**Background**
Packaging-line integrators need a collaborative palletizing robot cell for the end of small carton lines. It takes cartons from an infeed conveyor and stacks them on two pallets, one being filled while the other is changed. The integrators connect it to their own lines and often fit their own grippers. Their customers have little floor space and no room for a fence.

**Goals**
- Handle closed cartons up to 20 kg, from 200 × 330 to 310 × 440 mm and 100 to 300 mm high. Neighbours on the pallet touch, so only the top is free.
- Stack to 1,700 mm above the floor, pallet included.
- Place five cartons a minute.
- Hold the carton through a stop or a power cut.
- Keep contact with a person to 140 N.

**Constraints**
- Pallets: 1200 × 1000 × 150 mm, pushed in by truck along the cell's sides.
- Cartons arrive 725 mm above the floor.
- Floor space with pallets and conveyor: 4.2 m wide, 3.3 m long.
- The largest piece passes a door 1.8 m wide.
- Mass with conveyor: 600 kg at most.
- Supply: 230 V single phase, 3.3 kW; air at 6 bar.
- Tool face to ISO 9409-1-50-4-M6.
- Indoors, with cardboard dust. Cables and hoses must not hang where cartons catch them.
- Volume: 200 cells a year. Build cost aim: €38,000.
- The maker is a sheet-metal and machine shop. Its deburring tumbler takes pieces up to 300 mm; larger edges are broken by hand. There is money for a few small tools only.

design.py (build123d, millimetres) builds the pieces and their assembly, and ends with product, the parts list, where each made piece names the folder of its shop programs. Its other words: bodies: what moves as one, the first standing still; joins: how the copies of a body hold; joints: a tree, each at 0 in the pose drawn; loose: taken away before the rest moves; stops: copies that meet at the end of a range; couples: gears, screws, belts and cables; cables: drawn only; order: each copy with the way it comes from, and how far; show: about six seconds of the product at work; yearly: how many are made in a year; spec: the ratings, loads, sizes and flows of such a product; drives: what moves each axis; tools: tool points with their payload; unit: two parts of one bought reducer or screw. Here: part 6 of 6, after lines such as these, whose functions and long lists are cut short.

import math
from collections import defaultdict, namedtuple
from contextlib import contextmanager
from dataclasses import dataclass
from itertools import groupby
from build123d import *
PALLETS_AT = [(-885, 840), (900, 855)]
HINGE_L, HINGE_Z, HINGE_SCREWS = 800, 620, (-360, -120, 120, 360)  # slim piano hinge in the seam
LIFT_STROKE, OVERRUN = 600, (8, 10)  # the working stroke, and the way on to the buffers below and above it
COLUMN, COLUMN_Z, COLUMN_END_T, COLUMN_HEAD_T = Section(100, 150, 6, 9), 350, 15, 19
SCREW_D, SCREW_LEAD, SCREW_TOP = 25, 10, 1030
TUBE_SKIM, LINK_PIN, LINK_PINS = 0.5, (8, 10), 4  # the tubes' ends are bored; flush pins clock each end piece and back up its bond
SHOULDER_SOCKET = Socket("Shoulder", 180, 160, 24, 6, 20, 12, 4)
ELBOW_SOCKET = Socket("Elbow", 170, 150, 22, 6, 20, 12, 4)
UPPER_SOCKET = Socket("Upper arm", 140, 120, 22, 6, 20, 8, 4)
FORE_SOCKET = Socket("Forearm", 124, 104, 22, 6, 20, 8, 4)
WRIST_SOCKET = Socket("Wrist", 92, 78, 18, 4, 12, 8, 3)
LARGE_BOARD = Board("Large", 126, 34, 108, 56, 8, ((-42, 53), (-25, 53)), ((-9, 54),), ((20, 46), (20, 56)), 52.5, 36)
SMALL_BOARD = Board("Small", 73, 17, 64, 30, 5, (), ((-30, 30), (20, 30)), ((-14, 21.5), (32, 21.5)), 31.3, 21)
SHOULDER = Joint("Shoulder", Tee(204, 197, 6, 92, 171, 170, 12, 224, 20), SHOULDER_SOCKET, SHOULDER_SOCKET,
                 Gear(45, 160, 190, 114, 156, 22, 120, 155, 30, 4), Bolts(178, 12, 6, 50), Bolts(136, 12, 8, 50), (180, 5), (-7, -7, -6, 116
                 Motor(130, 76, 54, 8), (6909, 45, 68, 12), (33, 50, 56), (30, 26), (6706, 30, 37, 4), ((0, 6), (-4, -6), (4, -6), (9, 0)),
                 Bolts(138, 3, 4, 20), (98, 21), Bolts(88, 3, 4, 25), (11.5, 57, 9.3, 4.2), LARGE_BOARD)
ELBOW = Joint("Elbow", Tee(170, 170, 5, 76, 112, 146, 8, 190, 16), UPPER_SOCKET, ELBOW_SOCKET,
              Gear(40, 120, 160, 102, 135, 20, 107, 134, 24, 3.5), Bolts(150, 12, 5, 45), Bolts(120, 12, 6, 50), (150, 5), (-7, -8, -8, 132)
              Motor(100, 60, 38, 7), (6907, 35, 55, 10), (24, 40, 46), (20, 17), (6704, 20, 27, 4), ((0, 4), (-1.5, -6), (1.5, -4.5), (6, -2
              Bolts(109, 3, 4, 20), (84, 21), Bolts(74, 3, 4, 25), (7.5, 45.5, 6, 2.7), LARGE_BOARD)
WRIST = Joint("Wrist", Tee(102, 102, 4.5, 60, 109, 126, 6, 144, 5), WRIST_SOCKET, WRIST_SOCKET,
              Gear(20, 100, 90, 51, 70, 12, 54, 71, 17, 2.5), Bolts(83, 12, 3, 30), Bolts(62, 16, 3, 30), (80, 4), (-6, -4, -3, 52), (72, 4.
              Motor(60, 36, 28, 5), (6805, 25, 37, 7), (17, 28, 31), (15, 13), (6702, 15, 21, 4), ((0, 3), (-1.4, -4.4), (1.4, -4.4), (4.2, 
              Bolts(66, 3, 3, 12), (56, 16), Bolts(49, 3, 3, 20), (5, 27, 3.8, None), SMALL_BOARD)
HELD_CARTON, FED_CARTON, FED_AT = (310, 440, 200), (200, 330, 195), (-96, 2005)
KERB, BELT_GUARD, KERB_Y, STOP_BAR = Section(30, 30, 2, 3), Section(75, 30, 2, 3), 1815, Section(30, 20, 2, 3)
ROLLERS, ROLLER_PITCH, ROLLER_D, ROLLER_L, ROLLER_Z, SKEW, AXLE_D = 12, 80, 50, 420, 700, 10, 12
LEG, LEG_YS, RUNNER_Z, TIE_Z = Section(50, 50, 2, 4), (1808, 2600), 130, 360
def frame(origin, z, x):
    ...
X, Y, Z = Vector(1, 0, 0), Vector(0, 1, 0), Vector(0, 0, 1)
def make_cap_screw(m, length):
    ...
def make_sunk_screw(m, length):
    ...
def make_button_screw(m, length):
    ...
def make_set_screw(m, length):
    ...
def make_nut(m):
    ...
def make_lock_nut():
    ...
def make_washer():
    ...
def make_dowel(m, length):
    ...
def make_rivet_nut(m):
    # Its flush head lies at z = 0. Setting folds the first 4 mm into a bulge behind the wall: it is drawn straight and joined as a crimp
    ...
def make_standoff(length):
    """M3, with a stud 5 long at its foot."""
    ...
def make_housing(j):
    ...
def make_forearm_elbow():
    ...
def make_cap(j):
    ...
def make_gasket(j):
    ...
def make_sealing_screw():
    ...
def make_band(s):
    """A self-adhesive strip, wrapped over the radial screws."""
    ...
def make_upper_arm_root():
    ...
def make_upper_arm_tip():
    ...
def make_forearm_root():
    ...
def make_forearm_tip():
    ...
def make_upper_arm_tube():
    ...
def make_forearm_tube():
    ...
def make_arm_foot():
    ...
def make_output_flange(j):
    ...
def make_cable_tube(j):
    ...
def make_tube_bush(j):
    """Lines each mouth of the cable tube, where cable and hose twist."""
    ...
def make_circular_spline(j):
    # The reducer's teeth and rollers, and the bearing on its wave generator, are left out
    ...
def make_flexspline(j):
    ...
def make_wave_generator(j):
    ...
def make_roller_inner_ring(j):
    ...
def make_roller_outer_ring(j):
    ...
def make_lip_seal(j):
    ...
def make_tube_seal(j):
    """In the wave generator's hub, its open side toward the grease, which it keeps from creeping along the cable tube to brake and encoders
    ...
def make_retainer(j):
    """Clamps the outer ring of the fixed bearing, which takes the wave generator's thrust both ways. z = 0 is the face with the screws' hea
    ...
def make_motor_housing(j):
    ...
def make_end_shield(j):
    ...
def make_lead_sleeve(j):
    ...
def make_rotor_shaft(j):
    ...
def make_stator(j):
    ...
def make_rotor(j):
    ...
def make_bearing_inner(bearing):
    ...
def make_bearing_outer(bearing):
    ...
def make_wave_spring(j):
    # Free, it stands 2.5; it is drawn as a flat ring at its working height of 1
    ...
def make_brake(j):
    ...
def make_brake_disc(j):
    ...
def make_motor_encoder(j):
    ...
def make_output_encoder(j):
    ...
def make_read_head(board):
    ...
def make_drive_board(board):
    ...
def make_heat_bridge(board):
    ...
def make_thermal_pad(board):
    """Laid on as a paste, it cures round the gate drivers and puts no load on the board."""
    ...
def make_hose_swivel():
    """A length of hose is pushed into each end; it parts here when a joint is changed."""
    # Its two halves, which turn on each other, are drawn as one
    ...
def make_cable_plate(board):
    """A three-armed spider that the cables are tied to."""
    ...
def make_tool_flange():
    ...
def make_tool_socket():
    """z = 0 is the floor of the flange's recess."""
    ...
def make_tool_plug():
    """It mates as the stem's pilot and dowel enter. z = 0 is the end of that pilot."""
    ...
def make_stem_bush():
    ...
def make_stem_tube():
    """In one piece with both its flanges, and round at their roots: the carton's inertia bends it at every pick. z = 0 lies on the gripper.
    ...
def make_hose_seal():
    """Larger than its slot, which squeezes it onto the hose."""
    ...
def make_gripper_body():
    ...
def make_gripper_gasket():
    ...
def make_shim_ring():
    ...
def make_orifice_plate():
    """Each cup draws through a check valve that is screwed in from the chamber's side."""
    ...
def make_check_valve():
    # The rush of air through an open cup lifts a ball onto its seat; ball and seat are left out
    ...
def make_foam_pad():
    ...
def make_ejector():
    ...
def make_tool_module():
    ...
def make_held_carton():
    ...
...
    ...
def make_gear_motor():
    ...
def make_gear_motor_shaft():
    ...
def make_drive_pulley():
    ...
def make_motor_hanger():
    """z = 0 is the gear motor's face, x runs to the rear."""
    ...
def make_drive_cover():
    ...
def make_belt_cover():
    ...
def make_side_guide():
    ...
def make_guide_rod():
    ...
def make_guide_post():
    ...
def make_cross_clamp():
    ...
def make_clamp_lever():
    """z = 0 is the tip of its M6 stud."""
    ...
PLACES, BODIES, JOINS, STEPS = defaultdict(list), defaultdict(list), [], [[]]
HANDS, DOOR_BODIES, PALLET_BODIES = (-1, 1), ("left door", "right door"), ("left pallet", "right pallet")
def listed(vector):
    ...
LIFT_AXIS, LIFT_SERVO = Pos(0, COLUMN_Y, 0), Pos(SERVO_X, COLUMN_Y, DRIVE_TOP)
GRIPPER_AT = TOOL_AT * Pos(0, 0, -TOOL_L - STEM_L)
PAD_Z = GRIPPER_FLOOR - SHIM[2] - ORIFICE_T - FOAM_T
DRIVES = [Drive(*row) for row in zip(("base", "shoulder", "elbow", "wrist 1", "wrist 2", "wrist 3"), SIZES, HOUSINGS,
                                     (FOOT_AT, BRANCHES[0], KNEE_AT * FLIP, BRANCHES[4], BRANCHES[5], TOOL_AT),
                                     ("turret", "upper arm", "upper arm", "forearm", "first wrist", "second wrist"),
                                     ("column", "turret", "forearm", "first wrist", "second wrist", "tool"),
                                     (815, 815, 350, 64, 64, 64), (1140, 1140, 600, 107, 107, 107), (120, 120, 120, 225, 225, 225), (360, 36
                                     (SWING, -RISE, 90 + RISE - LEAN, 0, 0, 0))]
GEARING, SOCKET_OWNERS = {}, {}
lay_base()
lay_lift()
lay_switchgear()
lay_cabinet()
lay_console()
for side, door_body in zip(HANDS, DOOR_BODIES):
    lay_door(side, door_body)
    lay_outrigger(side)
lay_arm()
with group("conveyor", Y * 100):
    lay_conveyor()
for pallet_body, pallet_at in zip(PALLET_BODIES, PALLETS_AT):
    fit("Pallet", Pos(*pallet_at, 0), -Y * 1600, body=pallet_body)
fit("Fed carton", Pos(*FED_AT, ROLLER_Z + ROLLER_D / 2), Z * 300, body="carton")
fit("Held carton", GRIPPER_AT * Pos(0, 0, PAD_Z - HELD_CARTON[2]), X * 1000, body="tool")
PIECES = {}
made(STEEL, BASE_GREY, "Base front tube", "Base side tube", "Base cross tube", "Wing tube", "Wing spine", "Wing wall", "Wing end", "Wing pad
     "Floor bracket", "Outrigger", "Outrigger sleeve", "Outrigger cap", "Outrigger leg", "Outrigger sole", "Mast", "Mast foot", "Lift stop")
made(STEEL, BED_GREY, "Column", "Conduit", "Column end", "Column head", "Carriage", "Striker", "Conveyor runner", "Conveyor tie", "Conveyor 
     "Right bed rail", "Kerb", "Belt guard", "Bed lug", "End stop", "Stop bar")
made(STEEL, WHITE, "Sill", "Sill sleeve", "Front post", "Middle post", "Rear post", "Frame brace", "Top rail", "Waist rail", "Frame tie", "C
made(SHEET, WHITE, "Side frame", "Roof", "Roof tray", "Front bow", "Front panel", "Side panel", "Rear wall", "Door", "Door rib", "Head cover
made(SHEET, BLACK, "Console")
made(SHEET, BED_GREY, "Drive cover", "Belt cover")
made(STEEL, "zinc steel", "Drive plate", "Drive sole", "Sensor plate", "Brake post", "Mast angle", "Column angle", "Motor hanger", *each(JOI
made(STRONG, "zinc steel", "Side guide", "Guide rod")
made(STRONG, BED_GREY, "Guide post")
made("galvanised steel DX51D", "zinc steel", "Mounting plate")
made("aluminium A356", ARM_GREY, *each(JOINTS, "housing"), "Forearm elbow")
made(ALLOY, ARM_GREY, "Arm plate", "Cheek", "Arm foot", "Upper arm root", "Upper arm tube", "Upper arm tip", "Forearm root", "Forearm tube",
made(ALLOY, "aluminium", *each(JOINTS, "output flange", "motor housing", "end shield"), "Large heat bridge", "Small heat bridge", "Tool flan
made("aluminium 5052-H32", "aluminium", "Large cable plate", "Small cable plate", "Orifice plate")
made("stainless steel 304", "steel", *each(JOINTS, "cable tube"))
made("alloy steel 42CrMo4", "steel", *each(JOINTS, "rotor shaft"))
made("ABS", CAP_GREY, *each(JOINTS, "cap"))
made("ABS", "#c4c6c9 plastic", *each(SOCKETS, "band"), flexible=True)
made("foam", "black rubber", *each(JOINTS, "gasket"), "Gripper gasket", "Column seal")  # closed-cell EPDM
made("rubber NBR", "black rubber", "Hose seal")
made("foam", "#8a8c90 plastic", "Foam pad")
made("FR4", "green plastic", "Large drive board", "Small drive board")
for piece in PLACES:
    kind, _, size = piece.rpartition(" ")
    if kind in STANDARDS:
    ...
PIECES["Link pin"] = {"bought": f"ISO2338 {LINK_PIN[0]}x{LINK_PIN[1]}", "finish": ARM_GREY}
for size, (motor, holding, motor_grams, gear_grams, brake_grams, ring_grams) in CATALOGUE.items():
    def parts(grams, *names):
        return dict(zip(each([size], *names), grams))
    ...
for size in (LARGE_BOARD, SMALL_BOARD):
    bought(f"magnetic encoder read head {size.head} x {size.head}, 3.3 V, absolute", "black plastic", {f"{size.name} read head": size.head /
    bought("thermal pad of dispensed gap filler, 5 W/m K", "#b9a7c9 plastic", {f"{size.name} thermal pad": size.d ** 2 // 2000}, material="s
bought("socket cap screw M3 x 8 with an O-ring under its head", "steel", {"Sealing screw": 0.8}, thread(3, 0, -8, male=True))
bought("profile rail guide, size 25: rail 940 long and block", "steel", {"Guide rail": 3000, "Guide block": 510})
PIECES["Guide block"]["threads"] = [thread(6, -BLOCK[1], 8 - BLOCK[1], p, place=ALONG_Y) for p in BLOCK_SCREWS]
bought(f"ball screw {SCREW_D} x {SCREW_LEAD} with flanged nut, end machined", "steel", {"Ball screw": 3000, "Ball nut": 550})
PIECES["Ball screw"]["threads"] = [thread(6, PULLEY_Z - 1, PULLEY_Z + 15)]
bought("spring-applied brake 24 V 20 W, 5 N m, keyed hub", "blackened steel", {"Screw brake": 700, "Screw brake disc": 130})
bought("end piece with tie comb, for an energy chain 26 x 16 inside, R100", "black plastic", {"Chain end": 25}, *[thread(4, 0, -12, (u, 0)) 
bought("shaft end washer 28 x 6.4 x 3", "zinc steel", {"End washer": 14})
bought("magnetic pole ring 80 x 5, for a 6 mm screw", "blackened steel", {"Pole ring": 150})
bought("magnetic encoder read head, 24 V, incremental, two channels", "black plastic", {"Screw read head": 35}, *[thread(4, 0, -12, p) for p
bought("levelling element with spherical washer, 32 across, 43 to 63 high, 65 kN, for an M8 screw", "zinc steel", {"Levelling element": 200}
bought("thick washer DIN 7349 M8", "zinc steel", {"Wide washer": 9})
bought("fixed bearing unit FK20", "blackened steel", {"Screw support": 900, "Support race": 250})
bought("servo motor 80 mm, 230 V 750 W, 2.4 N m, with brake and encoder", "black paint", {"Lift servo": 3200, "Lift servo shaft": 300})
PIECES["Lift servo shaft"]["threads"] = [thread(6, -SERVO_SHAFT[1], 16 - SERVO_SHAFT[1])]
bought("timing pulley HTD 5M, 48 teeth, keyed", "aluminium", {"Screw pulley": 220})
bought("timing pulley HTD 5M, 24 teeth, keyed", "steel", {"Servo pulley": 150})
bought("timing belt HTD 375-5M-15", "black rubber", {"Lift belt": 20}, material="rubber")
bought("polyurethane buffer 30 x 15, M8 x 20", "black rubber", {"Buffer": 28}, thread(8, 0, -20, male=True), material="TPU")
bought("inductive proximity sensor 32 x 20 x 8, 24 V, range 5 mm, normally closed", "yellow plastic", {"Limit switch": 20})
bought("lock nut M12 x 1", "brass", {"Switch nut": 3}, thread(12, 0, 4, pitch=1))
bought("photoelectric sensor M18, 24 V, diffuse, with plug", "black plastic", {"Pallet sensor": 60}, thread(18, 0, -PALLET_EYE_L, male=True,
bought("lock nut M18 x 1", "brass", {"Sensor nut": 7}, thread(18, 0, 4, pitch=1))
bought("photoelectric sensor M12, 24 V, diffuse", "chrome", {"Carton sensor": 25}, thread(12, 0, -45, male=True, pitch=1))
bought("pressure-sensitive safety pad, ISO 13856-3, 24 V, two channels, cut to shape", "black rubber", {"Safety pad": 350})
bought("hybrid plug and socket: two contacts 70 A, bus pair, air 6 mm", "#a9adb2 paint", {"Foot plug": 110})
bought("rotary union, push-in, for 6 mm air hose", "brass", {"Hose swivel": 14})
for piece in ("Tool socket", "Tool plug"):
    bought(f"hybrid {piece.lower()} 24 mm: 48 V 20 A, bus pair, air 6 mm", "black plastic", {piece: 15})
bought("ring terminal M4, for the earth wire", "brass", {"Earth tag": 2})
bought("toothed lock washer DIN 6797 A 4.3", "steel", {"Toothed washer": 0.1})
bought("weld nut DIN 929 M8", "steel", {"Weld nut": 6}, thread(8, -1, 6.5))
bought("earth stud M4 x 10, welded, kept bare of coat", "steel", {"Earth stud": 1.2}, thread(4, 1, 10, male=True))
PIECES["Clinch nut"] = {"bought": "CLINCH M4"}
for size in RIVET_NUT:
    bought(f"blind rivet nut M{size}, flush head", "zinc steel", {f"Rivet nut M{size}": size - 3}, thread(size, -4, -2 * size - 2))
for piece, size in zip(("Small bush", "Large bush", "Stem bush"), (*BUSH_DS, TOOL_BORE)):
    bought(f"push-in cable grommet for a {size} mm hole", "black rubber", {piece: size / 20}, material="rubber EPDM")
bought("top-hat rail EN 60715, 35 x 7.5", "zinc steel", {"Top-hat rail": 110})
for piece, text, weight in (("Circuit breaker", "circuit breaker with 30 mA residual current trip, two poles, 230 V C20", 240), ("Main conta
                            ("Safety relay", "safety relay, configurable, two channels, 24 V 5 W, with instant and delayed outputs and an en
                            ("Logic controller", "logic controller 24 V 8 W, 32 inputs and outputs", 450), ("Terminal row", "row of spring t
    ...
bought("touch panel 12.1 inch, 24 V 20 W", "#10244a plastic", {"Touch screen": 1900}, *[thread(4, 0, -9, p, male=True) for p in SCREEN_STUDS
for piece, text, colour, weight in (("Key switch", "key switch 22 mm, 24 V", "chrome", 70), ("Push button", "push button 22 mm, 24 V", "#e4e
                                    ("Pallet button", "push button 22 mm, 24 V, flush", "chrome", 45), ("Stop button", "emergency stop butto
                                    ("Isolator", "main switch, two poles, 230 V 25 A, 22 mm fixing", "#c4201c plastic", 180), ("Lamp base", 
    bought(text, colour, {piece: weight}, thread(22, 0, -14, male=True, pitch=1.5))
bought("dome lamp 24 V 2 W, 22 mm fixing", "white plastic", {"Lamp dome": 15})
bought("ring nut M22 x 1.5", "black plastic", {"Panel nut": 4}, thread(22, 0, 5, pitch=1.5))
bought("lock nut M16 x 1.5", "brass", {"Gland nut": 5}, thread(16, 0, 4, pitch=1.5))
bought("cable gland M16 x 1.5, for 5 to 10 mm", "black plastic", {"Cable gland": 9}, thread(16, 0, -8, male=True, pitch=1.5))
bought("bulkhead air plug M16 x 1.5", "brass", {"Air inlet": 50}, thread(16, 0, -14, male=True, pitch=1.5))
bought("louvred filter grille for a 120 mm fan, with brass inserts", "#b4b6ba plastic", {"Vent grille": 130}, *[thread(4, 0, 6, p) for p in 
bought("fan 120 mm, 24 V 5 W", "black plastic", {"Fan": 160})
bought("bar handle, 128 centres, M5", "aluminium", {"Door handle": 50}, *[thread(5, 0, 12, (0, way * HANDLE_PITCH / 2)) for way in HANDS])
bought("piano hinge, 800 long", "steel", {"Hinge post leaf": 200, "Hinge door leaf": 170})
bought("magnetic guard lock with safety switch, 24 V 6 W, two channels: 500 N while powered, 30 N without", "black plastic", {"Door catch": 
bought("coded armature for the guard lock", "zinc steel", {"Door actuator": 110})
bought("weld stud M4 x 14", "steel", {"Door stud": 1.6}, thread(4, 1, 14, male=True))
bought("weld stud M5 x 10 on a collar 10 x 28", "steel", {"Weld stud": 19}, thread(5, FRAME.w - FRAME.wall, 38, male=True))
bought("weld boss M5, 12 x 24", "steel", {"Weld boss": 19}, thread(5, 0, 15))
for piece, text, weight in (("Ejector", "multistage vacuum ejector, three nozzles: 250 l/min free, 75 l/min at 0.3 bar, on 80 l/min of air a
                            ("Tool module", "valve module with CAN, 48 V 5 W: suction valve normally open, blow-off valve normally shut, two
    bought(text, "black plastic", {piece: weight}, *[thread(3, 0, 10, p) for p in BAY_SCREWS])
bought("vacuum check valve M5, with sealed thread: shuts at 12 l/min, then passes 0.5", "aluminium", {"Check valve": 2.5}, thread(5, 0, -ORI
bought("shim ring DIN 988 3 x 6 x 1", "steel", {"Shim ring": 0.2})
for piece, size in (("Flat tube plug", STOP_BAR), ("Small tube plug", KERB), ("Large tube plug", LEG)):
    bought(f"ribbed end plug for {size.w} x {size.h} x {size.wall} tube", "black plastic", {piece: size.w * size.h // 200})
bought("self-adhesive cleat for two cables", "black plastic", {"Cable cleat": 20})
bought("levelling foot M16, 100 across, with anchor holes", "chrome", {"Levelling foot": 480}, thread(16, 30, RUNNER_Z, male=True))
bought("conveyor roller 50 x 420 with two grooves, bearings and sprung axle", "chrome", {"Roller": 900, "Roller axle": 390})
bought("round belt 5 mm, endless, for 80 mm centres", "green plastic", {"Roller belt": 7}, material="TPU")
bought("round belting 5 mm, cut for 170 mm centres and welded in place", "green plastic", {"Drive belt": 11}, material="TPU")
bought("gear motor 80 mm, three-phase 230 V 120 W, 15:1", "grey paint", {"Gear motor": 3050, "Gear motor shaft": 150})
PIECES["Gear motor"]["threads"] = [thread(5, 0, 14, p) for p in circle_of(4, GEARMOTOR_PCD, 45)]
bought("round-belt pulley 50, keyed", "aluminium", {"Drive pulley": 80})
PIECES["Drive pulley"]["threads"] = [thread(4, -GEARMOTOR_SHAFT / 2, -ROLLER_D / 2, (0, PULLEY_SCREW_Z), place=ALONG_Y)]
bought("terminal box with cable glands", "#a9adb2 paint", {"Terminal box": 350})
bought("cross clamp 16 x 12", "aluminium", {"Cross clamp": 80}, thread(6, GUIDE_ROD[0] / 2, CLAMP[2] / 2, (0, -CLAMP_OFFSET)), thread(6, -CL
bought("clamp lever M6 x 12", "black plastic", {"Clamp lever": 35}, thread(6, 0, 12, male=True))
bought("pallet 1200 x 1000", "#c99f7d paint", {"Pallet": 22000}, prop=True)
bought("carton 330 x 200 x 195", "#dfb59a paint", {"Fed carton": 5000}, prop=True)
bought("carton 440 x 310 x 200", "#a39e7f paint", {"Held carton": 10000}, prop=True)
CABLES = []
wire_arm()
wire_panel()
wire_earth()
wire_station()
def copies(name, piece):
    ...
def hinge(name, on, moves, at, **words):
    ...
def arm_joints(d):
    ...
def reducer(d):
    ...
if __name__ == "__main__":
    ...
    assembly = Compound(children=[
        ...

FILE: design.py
        *copies("Circuit breaker", make_clipped_unit("Circuit breaker")),  # Circuit breaker
        *copies("Main contactor", make_clipped_unit("Main contactor")),  # Main contactor
        *copies("Safety relay", make_clipped_unit("Safety relay")),  # Safety relay
        *copies("Control supply", make_clipped_unit("Control supply")),  # Control supply
        *copies("Logic controller", make_clipped_unit("Logic controller")),  # Logic controller
        *copies("Terminal row", make_clipped_unit("Terminal row")),  # Terminal row
        *copies("Mains filter", make_screwed_unit("Mains filter")),  # Mains filter
        *copies("Lift drive", make_screwed_unit("Lift drive")),  # Lift drive
        *copies("Conveyor inverter", make_screwed_unit("Conveyor inverter")),  # Conveyor inverter
        *copies("Air regulator", make_screwed_unit("Air regulator")),  # Air regulator
        *copies("Arm controller", make_screwed_unit("Arm controller")),  # Arm controller
        *copies("Arm supply", make_screwed_unit("Arm supply")),  # Arm supply
        *copies("Braking resistor", make_screwed_unit("Braking resistor")),  # Braking resistor
        *copies("Sill", make_sill()),  # Sill
        *copies("Sill sleeve", make_sill_sleeve()),  # Sill sleeve
        *copies("Front post", make_front_post()),  # Front post
        *copies("Rivet nut M4", make_rivet_nut(4)),  # Rivet nut M4
        *copies("Middle post", make_middle_post()),  # Middle post
        *copies("Rear post", make_rear_post()),  # Rear post
        *copies("Rivet nut M5", make_rivet_nut(5)),  # Rivet nut M5
        *copies("Frame brace", make_frame_brace()),  # Frame brace
        *copies("Top rail", make_top_rail()),  # Top rail
        *copies("Waist rail", make_waist_rail()),  # Waist rail
        *copies("Side frame", make_side_frame()),  # Side frame
        *copies("Frame tie", make_frame_tie()),  # Frame tie
        *copies("Console bearer", make_console_bearer()),  # Console bearer
        *copies("Roof", make_roof()),  # Roof
        *copies("Roof tray", make_roof_tray()),  # Roof tray
        *copies("Column seal", make_column_seal()),  # Column seal
        *copies("Safety pad", make_safety_pad()),  # Safety pad
        *copies("Front bow", make_front_bow()),  # Front bow
        *copies("Front panel", make_front_panel()),  # Front panel
        *copies("Isolator", make_isolator()),  # Isolator
        *copies("Panel nut", make_panel_nut()),  # Panel nut
        *copies("Vent grille", make_vent_grille()),  # Vent grille
        *copies("Fan", make_fan()),  # Fan
        *copies("Side panel", make_side_panel()),  # Side panel
        *copies("Weld stud", make_weld_stud()),  # Weld stud
        *copies("Door catch", make_door_catch()),  # Door catch
        *copies("Rear wall", make_rear_wall()),  # Rear wall
        *copies("Air inlet", make_air_inlet()),  # Air inlet
        *copies("Gland nut", make_gland_nut()),  # Gland nut
        *copies("Cable gland", make_cable_gland()),  # Cable gland
        *copies("Console", make_console()),  # Console

        *copies("Weld boss", make_weld_boss()),  # Weld boss
        *copies("Touch screen", make_touch_screen()),  # Touch screen
        *copies("Key switch", make_key_switch()),  # Key switch
        *copies("Push button", make_push_button()),  # Push button
        *copies("Stop button", make_stop_button()),  # Stop button
        *copies("Pallet button", make_push_button()),  # Pallet button
        *copies("Lamp base", make_lamp_base()),  # Lamp base
        *copies("Lamp dome", make_lamp_dome()),  # Lamp dome
        *copies("Hinge door leaf", make_hinge_door_leaf()),  # Hinge door leaf
        *copies("Hinge post leaf", make_hinge_post_leaf()),  # Hinge post leaf
        *copies("Door", make_door()),  # Door
        *copies("Door rib", make_door_rib()),  # Door rib
        *copies("Door handle", make_door_handle()),  # Door handle
        *copies("Door stud", make_door_stud()),  # Door stud
        *copies("Door actuator", make_door_actuator()),  # Door actuator
        *copies("Outrigger", make_outrigger()),  # Outrigger
        *copies("Outrigger sleeve", make_outrigger_sleeve()),  # Outrigger sleeve
        *copies("Outrigger cap", make_outrigger_cap()),  # Outrigger cap
        *copies("Outrigger leg", make_outrigger_leg()),  # Outrigger leg
        *copies("Outrigger sole", make_outrigger_sole()),  # Outrigger sole
        *copies("Arm plate", make_arm_plate()),  # Arm plate
        *copies("Arm foot", make_arm_foot()),  # Arm foot
        *copies("Foot plug", make_foot_plug()),  # Foot plug
        *copies("Hose swivel", make_hose_swivel()),  # Hose swivel
        *copies("Shoulder housing", make_housing(SHOULDER)),  # Shoulder housing
        *copies("Shoulder motor housing", make_motor_housing(SHOULDER)),  # Shoulder motor housing
        *copies("Shoulder stator", make_stator(SHOULDER)),  # Shoulder stator
        *copies("Shoulder rotor shaft", make_rotor_shaft(SHOULDER)),  # Shoulder rotor shaft
        *copies("Shoulder rotor", make_rotor(SHOULDER)),  # Shoulder rotor
        *copies("Shoulder bearing inner", make_bearing_inner(SHOULDER.bearing)),  # Shoulder bearing inner
        *copies("Shoulder bearing outer", make_bearing_outer(SHOULDER.bearing)),  # Shoulder bearing outer
        *copies("Shoulder retainer", make_retainer(SHOULDER)),  # Shoulder retainer
        *copies("Shoulder tube bearing inner", make_bearing_inner(SHOULDER.tube_bearing)),  # Shoulder tube bearing inner
        *copies("Shoulder tube bearing outer", make_bearing_outer(SHOULDER.tube_bearing)),  # Shoulder tube bearing outer
        *copies("Shoulder wave spring", make_wave_spring(SHOULDER)),  # Shoulder wave spring
        *copies("Shoulder end shield", make_end_shield(SHOULDER)),  # Shoulder end shield
        *copies("Shoulder lead sleeve", make_lead_sleeve(SHOULDER)),  # Shoulder lead sleeve
        *copies("Shoulder brake disc", make_brake_disc(SHOULDER)),  # Shoulder brake disc
        *copies("Shoulder brake", make_brake(SHOULDER)),  # Shoulder brake
        *copies("Shoulder motor encoder", make_motor_encoder(SHOULDER)),  # Shoulder motor encoder
        *copies("Large drive board", make_drive_board(LARGE_BOARD)),  # Large drive board
        *copies("Large read head", make_read_head(LARGE_BOARD)),  # Large read head
        *copies("Large heat bridge", make_heat_bridge(LARGE_BOARD)),  # Large heat bridge
        *copies("Large thermal pad", make_thermal_pad(LARGE_BOARD)),  # Large thermal pad
        *copies("Shoulder wave generator", make_wave_generator(SHOULDER)),  # Shoulder wave generator
        *copies("Shoulder flexspline", make_flexspline(SHOULDER)),  # Shoulder flexspline
        *copies("Shoulder circular spline", make_circular_spline(SHOULDER)),  # Shoulder circular spline
        *copies("Shoulder roller inner ring", make_roller_inner_ring(SHOULDER)),  # Shoulder roller inner ring
        *copies("Shoulder roller outer ring", make_roller_outer_ring(SHOULDER)),  # Shoulder roller outer ring
        *copies("Shoulder lip seal", make_lip_seal(SHOULDER)),  # Shoulder lip seal
        *copies("Shoulder tube seal", make_tube_seal(SHOULDER)),  # Shoulder tube seal
        *copies("Shoulder output flange", make_output_flange(SHOULDER)),  # Shoulder output flange
        *copies("Shoulder cable tube", make_cable_tube(SHOULDER)),  # Shoulder cable tube
        *copies("Shoulder output encoder", make_output_encoder(SHOULDER)),  # Shoulder output encoder
        *copies("Shoulder tube bush", make_tube_bush(SHOULDER)),  # Shoulder tube bush
        *copies("Large cable plate", make_cable_plate(LARGE_BOARD)),  # Large cable plate
        *copies("Shoulder gasket", make_gasket(SHOULDER)),  # Shoulder gasket
        *copies("Shoulder cap", make_cap(SHOULDER)),  # Shoulder cap
        *copies("Sealing screw", make_sealing_screw()),  # Sealing screw
        *copies("Shoulder band", make_band(SHOULDER_SOCKET)),  # Shoulder band
        *copies("Upper arm tube", make_upper_arm_tube()),  # Upper arm tube
        *copies("Upper arm root", make_upper_arm_root()),  # Upper arm root
        *copies("Upper arm tip", make_upper_arm_tip()),  # Upper arm tip
        *copies("Link pin", make_dowel(*LINK_PIN)),  # Link pin
        *copies("Elbow housing", make_housing(ELBOW)),  # Elbow housing
        *copies("Elbow motor housing", make_motor_housing(ELBOW)),  # Elbow motor housing
        *copies("Elbow stator", make_stator(ELBOW)),  # Elbow stator
        *copies("Elbow rotor shaft", make_rotor_shaft(ELBOW)),  # Elbow rotor shaft
        *copies("Elbow rotor", make_rotor(ELBOW)),  # Elbow rotor
        *copies("Elbow bearing inner", make_bearing_inner(ELBOW.bearing)),  # Elbow bearing inner
        *copies("Elbow bearing outer", make_bearing_outer(ELBOW.bearing)),  # Elbow bearing outer
        *copies("Elbow retainer", make_retainer(ELBOW)),  # Elbow retainer
        *copies("Elbow tube bearing inner", make_bearing_inner(ELBOW.tube_bearing)),  # Elbow tube bearing inner
        *copies("Elbow tube bearing outer", make_bearing_outer(ELBOW.tube_bearing)),  # Elbow tube bearing outer
        *copies("Elbow wave spring", make_wave_spring(ELBOW)),  # Elbow wave spring
        *copies("Elbow end shield", make_end_shield(ELBOW)),  # Elbow end shield
        *copies("Elbow lead sleeve", make_lead_sleeve(ELBOW)),  # Elbow lead sleeve
        *copies("Elbow brake disc", make_brake_disc(ELBOW)),  # Elbow brake disc
        *copies("Elbow brake", make_brake(ELBOW)),  # Elbow brake
        *copies("Elbow motor encoder", make_motor_encoder(ELBOW)),  # Elbow motor encoder
        *copies("Elbow wave generator", make_wave_generator(ELBOW)),  # Elbow wave generator
        *copies("Elbow flexspline", make_flexspline(ELBOW)),  # Elbow flexspline
        *copies("Elbow circular spline", make_circular_spline(ELBOW)),  # Elbow circular spline
        *copies("Elbow roller inner ring", make_roller_inner_ring(ELBOW)),  # Elbow roller inner ring
        *copies("Elbow roller outer ring", make_roller_outer_ring(ELBOW)),  # Elbow roller outer ring
        *copies("Elbow lip seal", make_lip_seal(ELBOW)),  # Elbow lip seal
        *copies("Elbow tube seal", make_tube_seal(ELBOW)),  # Elbow tube seal
        *copies("Elbow output flange", make_output_flange(ELBOW)),  # Elbow output flange
        *copies("Elbow cable tube", make_cable_tube(ELBOW)),  # Elbow cable tube
        *copies("Elbow output encoder", make_output_encoder(ELBOW)),  # Elbow output encoder
        *copies("Elbow tube bush", make_tube_bush(ELBOW)),  # Elbow tube bush
        *copies("Elbow gasket", make_gasket(ELBOW)),  # Elbow gasket
        *copies("Elbow cap", make_cap(ELBOW)),  # Elbow cap
        *copies("Upper arm band", make_band(UPPER_SOCKET)),  # Upper arm band
        *copies("Forearm elbow", make_forearm_elbow()),  # Forearm elbow
        *copies("Elbow band", make_band(ELBOW_SOCKET)),  # Elbow band
        *copies("Forearm tube", make_forearm_tube()),  # Forearm tube
        *copies("Forearm root", make_forearm_root()),  # Forearm root
        *copies("Forearm tip", make_forearm_tip()),  # Forearm tip
        *copies("Forearm band", make_band(FORE_SOCKET)),  # Forearm band
        *copies("Wrist housing", make_housing(WRIST)),  # Wrist housing
        *copies("Wrist motor housing", make_motor_housing(WRIST)),  # Wrist motor housing
        *copies("Wrist stator", make_stator(WRIST)),  # Wrist stator
        *copies("Wrist rotor shaft", make_rotor_shaft(WRIST)),  # Wrist rotor shaft
        *copies("Wrist rotor", make_rotor(WRIST)),  # Wrist rotor
        *copies("Wrist bearing inner", make_bearing_inner(WRIST.bearing)),  # Wrist bearing inner
        *copies("Wrist bearing outer", make_bearing_outer(WRIST.bearing)),  # Wrist bearing outer
        *copies("Wrist retainer", make_retainer(WRIST)),  # Wrist retainer
        *copies("Wrist tube bearing inner", make_bearing_inner(WRIST.tube_bearing)),  # Wrist tube bearing inner
        *copies("Wrist tube bearing outer", make_bearing_outer(WRIST.tube_bearing)),  # Wrist tube bearing outer
        *copies("Wrist wave spring", make_wave_spring(WRIST)),  # Wrist wave spring
        *copies("Wrist end shield", make_end_shield(WRIST)),  # Wrist end shield
        *copies("Wrist lead sleeve", make_lead_sleeve(WRIST)),  # Wrist lead sleeve
        *copies("Wrist brake disc", make_brake_disc(WRIST)),  # Wrist brake disc
        *copies("Wrist brake", make_brake(WRIST)),  # Wrist brake
        *copies("Wrist motor encoder", make_motor_encoder(WRIST)),  # Wrist motor encoder
        *copies("Small drive board", make_drive_board(SMALL_BOARD)),  # Small drive board
        *copies("Small read head", make_read_head(SMALL_BOARD)),  # Small read head
        *copies("Small heat bridge", make_heat_bridge(SMALL_BOARD)),  # Small heat bridge
        *copies("Small thermal pad", make_thermal_pad(SMALL_BOARD)),  # Small thermal pad
        *copies("Wrist wave generator", make_wave_generator(WRIST)),  # Wrist wave generator
        *copies("Wrist flexspline", make_flexspline(WRIST)),  # Wrist flexspline
        *copies("Wrist circular spline", make_circular_spline(WRIST)),  # Wrist circular spline
        *copies("Wrist roller inner ring", make_roller_inner_ring(WRIST)),  # Wrist roller inner ring
        *copies("Wrist roller outer ring", make_roller_outer_ring(WRIST)),  # Wrist roller outer ring
        *copies("Wrist lip seal", make_lip_seal(WRIST)),  # Wrist lip seal
        *copies("Wrist tube seal", make_tube_seal(WRIST)),  # Wrist tube seal
        *copies("Wrist output flange", make_output_flange(WRIST)),  # Wrist output flange
        *copies("Wrist cable tube", make_cable_tube(WRIST)),  # Wrist cable tube
        *copies("Wrist output encoder", make_output_encoder(WRIST)),  # Wrist output encoder
        *copies("Wrist tube bush", make_tube_bush(WRIST)),  # Wrist tube bush
        *copies("Small cable plate", make_cable_plate(SMALL_BOARD)),  # Small cable plate
        *copies("Wrist gasket", make_gasket(WRIST)),  # Wrist gasket
        *copies("Wrist cap", make_cap(WRIST)),  # Wrist cap
        *copies("Wrist band", make_band(WRIST_SOCKET)),  # Wrist band
        *copies("Tool flange", make_tool_flange()),  # Tool flange
        *copies("Tool socket", make_tool_socket()),  # Tool socket
        *copies("Tool plug", make_tool_plug()),  # Tool plug
        *copies("Gripper body", make_gripper_body()),  # Gripper body
        *copies("Stem tube", make_stem_tube()),  # Stem tube
        *copies("Stem bush", make_stem_bush()),  # Stem bush
        *copies("Hose seal", make_hose_seal()),  # Hose seal
        *copies("Gripper gasket", make_gripper_gasket()),  # Gripper gasket
        *copies("Shim ring", make_shim_ring()),  # Shim ring
        *copies("Orifice plate", make_orifice_plate()),  # Orifice plate
        *copies("Ejector", make_ejector()),  # Ejector
        *copies("Check valve", make_check_valve()),  # Check valve
        *copies("Tool module", make_tool_module()),  # Tool module
        *copies("Foam pad", make_foam_pad()),  # Foam pad
        *copies("Head cover", make_head_cover()),  # Head cover
        *copies("Cheek", make_cheek()),  # Cheek
        *copies("Conveyor runner", make_conveyor_runner()),  # Conveyor runner
        *copies("Conveyor tie", make_conveyor_tie()),  # Conveyor tie
        *copies("Conveyor leg", make_conveyor_leg()),  # Conveyor leg
        *copies("Leg head", make_leg_head()),  # Leg head
        *copies("Conveyor spine", make_conveyor_spine()),  # Conveyor spine
        *copies("Foot plate", make_foot_plate()),  # Foot plate
        *copies("Flat tube plug", make_tube_plug(STOP_BAR)),  # Flat tube plug
        *copies("Large tube plug", make_tube_plug(LEG)),  # Large tube plug
        *copies("Small tube plug", make_tube_plug(KERB)),  # Small tube plug
        *copies("Cable cleat", make_cable_cleat()),  # Cable cleat
        *copies("Levelling foot", make_levelling_foot()),  # Levelling foot
        *copies("Left bed rail", make_left_bed_rail()),  # Left bed rail
        *copies("Rivet nut M6", make_rivet_nut(6)),  # Rivet nut M6
        *copies("Kerb", make_kerb()),  # Kerb
        *copies("Bed lug", make_bed_lug()),  # Bed lug
        *copies("Roller axle", make_roller_axle()),  # Roller axle
        *copies("Roller", make_roller()),  # Roller
        *copies("Roller belt", make_roller_belt()),  # Roller belt
        *copies("Right bed rail", make_right_bed_rail()),  # Right bed rail
        *copies("Belt guard", make_belt_guard()),  # Belt guard
        *copies("Guide post", make_guide_post()),  # Guide post
        *copies("Belt cover", make_belt_cover()),  # Belt cover
        *copies("Motor hanger", make_motor_hanger()),  # Motor hanger
        *copies("Gear motor", make_gear_motor()),  # Gear motor
        *copies("Gear motor shaft", make_gear_motor_shaft()),  # Gear motor shaft
        *copies("Drive pulley", make_drive_pulley()),  # Drive pulley
        *copies("Drive belt", make_drive_belt()),  # Drive belt
        *copies("Drive cover", make_drive_cover()),  # Drive cover
        *copies("Terminal box", make_terminal_box()),  # Terminal box
        *copies("End stop", make_end_stop()),  # End stop
        *copies("Stop bar", make_stop_bar()),  # Stop bar
        *copies("Side guide", make_side_guide()),  # Side guide
        *copies("Guide rod", make_guide_rod()),  # Guide rod
        *copies("Carton sensor", make_small_sensor()),  # Carton sensor
        *copies("Cross clamp", make_cross_clamp()),  # Cross clamp
        *copies("Clamp lever", make_clamp_lever()),  # Clamp lever
        *copies("Pallet", make_pallet()),  # Pallet
        *copies("Fed carton", make_fed_carton()),  # Fed carton
        *copies("Held carton", make_held_carton()),  # Held carton
        *copies("Button screw M4x10", make_button_screw(4, 10)),  # Button screw M4x10
        *copies("Button screw M5x12", make_button_screw(5, 12)),  # Button screw M5x12
        *copies("Button screw M6x10", make_button_screw(6, 10)),  # Button screw M6x10
        *copies("Button screw M6x16", make_button_screw(6, 16)),  # Button screw M6x16
        *copies("Cap screw M3x12", make_cap_screw(3, 12)),  # Cap screw M3x12
        *copies("Cap screw M3x20", make_cap_screw(3, 20)),  # Cap screw M3x20
        *copies("Cap screw M3x25", make_cap_screw(3, 25)),  # Cap screw M3x25
        *copies("Cap screw M3x30", make_cap_screw(3, 30)),  # Cap screw M3x30
        *copies("Cap screw M4x6", make_cap_screw(4, 6)),  # Cap screw M4x6
        *copies("Cap screw M4x8", make_cap_screw(4, 8)),  # Cap screw M4x8
        *copies("Cap screw M4x12", make_cap_screw(4, 12)),  # Cap screw M4x12
        *copies("Cap screw M4x20", make_cap_screw(4, 20)),  # Cap screw M4x20
        *copies("Cap screw M4x25", make_cap_screw(4, 25)),  # Cap screw M4x25
        *copies("Cap screw M4x30", make_cap_screw(4, 30)),  # Cap screw M4x30
        *copies("Cap screw M4x50", make_cap_screw(4, 50)),  # Cap screw M4x50
        *copies("Cap screw M5x16", make_cap_screw(5, 16)),  # Cap screw M5x16
        *copies("Cap screw M5x45", make_cap_screw(5, 45)),  # Cap screw M5x45
        *copies("Cap screw M6x16", make_cap_screw(6, 16)),  # Cap screw M6x16
        *copies("Cap screw M6x20", make_cap_screw(6, 20)),  # Cap screw M6x20
        *copies("Cap screw M6x25", make_cap_screw(6, 25)),  # Cap screw M6x25
        *copies("Cap screw M6x30", make_cap_screw(6, 30)),  # Cap screw M6x30
        *copies("Cap screw M6x50", make_cap_screw(6, 50)),  # Cap screw M6x50
        *copies("Cap screw M6x90", make_cap_screw(6, 90)),  # Cap screw M6x90
        *copies("Cap screw M8x16", make_cap_screw(8, 16)),  # Cap screw M8x16
        *copies("Cap screw M8x45", make_cap_screw(8, 45)),  # Cap screw M8x45
        *copies("Cap screw M8x50", make_cap_screw(8, 50)),  # Cap screw M8x50
        *copies("Cap screw M8x75", make_cap_screw(8, 75)),  # Cap screw M8x75
        *copies("Cap screw M10x35", make_cap_screw(10, 35)),  # Cap screw M10x35
        *copies("Cap screw M12x25", make_cap_screw(12, 25)),  # Cap screw M12x25
        *copies("Cap screw M12x35", make_cap_screw(12, 35)),  # Cap screw M12x35
        *copies("Cap screw M12x50", make_cap_screw(12, 50)),  # Cap screw M12x50
        *copies("Dowel 3x10", make_dowel(3, 10)),  # Dowel 3x10
        *copies("Dowel 4x12", make_dowel(4, 12)),  # Dowel 4x12
        *copies("Dowel 6x14", make_dowel(6, 14)),  # Dowel 6x14
        *copies("Dowel 8x20", make_dowel(8, 20)),  # Dowel 8x20
        *copies("Dowel 10x24", make_dowel(10, 24)),  # Dowel 10x24
        *copies("Lock nut M6", make_lock_nut()),  # Lock nut M6
        *copies("Nut M4", make_nut(4)),  # Nut M4
        *copies("Nut M5", make_nut(5)),  # Nut M5
        *copies("Nut M16", make_nut(16)),  # Nut M16
        *copies("Set screw M3x4", make_set_screw(3, 4)),  # Set screw M3x4
        *copies("Set screw M4x8", make_set_screw(4, 8)),  # Set screw M4x8
        *copies("Set screw M6x10", make_set_screw(6, 10)),  # Set screw M6x10
        *copies("Standoff M3x8", make_standoff(8)),  # Standoff M3x8
        *copies("Standoff M3x12", make_standoff(12)),  # Standoff M3x12
        *copies("Standoff M3x25", make_standoff(25)),  # Standoff M3x25
        *copies("Standoff M3x30", make_standoff(30)),  # Standoff M3x30
        *copies("Standoff M3x50", make_standoff(50)),  # Standoff M3x50
        *copies("Sunk screw M3x10", make_sunk_screw(3, 10)),  # Sunk screw M3x10
        *copies("Sunk screw M4x12", make_sunk_screw(4, 12)),  # Sunk screw M4x12
        *copies("Sunk screw M6x20", make_sunk_screw(6, 20)),  # Sunk screw M6x20
        *copies("Sunk screw M8x20", make_sunk_screw(8, 20)),  # Sunk screw M8x20
        *copies("Washer M6", make_washer()),  # Washer M6
    ])

product = {
    "name": "Collaborative palletizing cell",
    "yearly": 200,
    "pieces": PIECES,
    "bodies": dict(BODIES),
    "joins": JOINS,
    "joints": [
        {"name": "lift", "type": "slide", "on": "frame", "moves": "column", "at": listed(LIFT_AXIS.position + Z * COLUMN_Z), "axis": [0, 0, 1], "range": [-OVERRUN[0], LIFT_STROKE + OVERRUN[1]]},
        hinge("lift screw", "frame", "lift screw", LIFT_AXIS * Pos(0, 0, DRIVE_TOP)),
        hinge("lift motor", "frame", "lift motor", LIFT_SERVO),
        *[joint for d in DRIVES for joint in arm_joints(d)],
        *[hinge(f"roller {k + 1}", "frame", f"roller {k + 1}", at) for k, at in enumerate(ROLLER_FRAMES)],
        {"name": "carton", "type": "slide", "on": "frame", "moves": "carton", "at": [*FED_AT, ROLLER_Z + ROLLER_D / 2], "axis": [0, 0, 1], "range": [0, 200], "loose": True},
        *[{"name": body, "type": "slide", "on": "frame", "moves": body, "at": [*at, 0], "axis": [0, -1, 0], "range": [0, 1600], "loose": True} for body, at in zip(PALLET_BODIES, PALLETS_AT)],
        hinge("conveyor", "frame", "conveyor motor", GEARMOTOR),
        # With the isolator off a door swings by hand, and the magnet of its lock keeps it shut
        *[hinge(door, "frame", door, frame((hand * HINGE_AT[0], HINGE_AT[1], HINGE_Z), hand * Z, X), range=[0, 180], holds_by="hand") for hand, door in zip(HANDS, DOOR_BODIES)]],
    "stops": [{"joint": "lift", "at": -OVERRUN[0], "between": ["Striker-1", "Buffer-1"]}, {"joint": "lift", "at": LIFT_STROKE + OVERRUN[1], "between": ["Striker-1", "Buffer-3"]}],
    "couples": [
        {"follows": "lift screw", "drive": "lift", "ratio": -360 / SCREW_LEAD, "between": ["Ball screw-1", "Ball nut-1"], "unit": True},
        {"follows": "lift motor", "drive": "lift screw", "between": ["Servo pulley-1", "Screw pulley-1"], "belt": "Lift belt-1"},
        *[reducer(d) for d in DRIVES],
        {"follows": "roller 1", "drive": "conveyor", "between": ["Roller-1", "Drive pulley-1"], "belt": "Drive belt-1"},
        *[{"follows": f"roller {k + 1}", "drive": f"roller {k}", "between": [f"Roller-{k + 1}", f"Roller-{k}"], "belt": f"Roller belt-{k}"} for k in range(1, ROLLERS)]],
    "drives": [
        {"joint": "lift", "by": ["Lift servo-1", "Lift servo shaft-1"], "rated": 2500, "peak": 7000, "speed": 200, "brake": True},
        *[{"joint": d.name, "by": list(GEARING[d.name][:2]), "rated": d.rated, "peak": d.peak, "speed": d.speed, "brake": True} for d in DRIVES],
        {"joint": "conveyor", "by": ["Gear motor-1", "Gear motor shaft-1"], "rated": 9, "peak": 15, "speed": 570}],
    "tools": [{"on": "Foam pad-1", "at": listed(GRIPPER_AT.position + Z * PAD_Z), "payload_kg": 20}],
    "cables": CABLES,
    "order": STEPS[0],
    "show": [
        {"move": {"lift": 320, "shoulder": -30, "elbow": 15, "wrist 1": -15, "conveyor": 720}, "seconds": 2},
        {"move": {"base": 90, "wrist 2": 10, "wrist 3": -45, "conveyor": 1080}, "seconds": 1.2},
        {"move": {"base": 180, "wrist 2": 0, "wrist 3": -90, "conveyor": 1440}, "seconds": 1.2},
        {"move": {"lift": 0, "shoulder": 5.8, "elbow": -5.8, "wrist 1": 0, "conveyor": 2160}, "seconds": 2}],
    "spec": {"grams": 490000, "volts": 230, "watts": 3300},
}
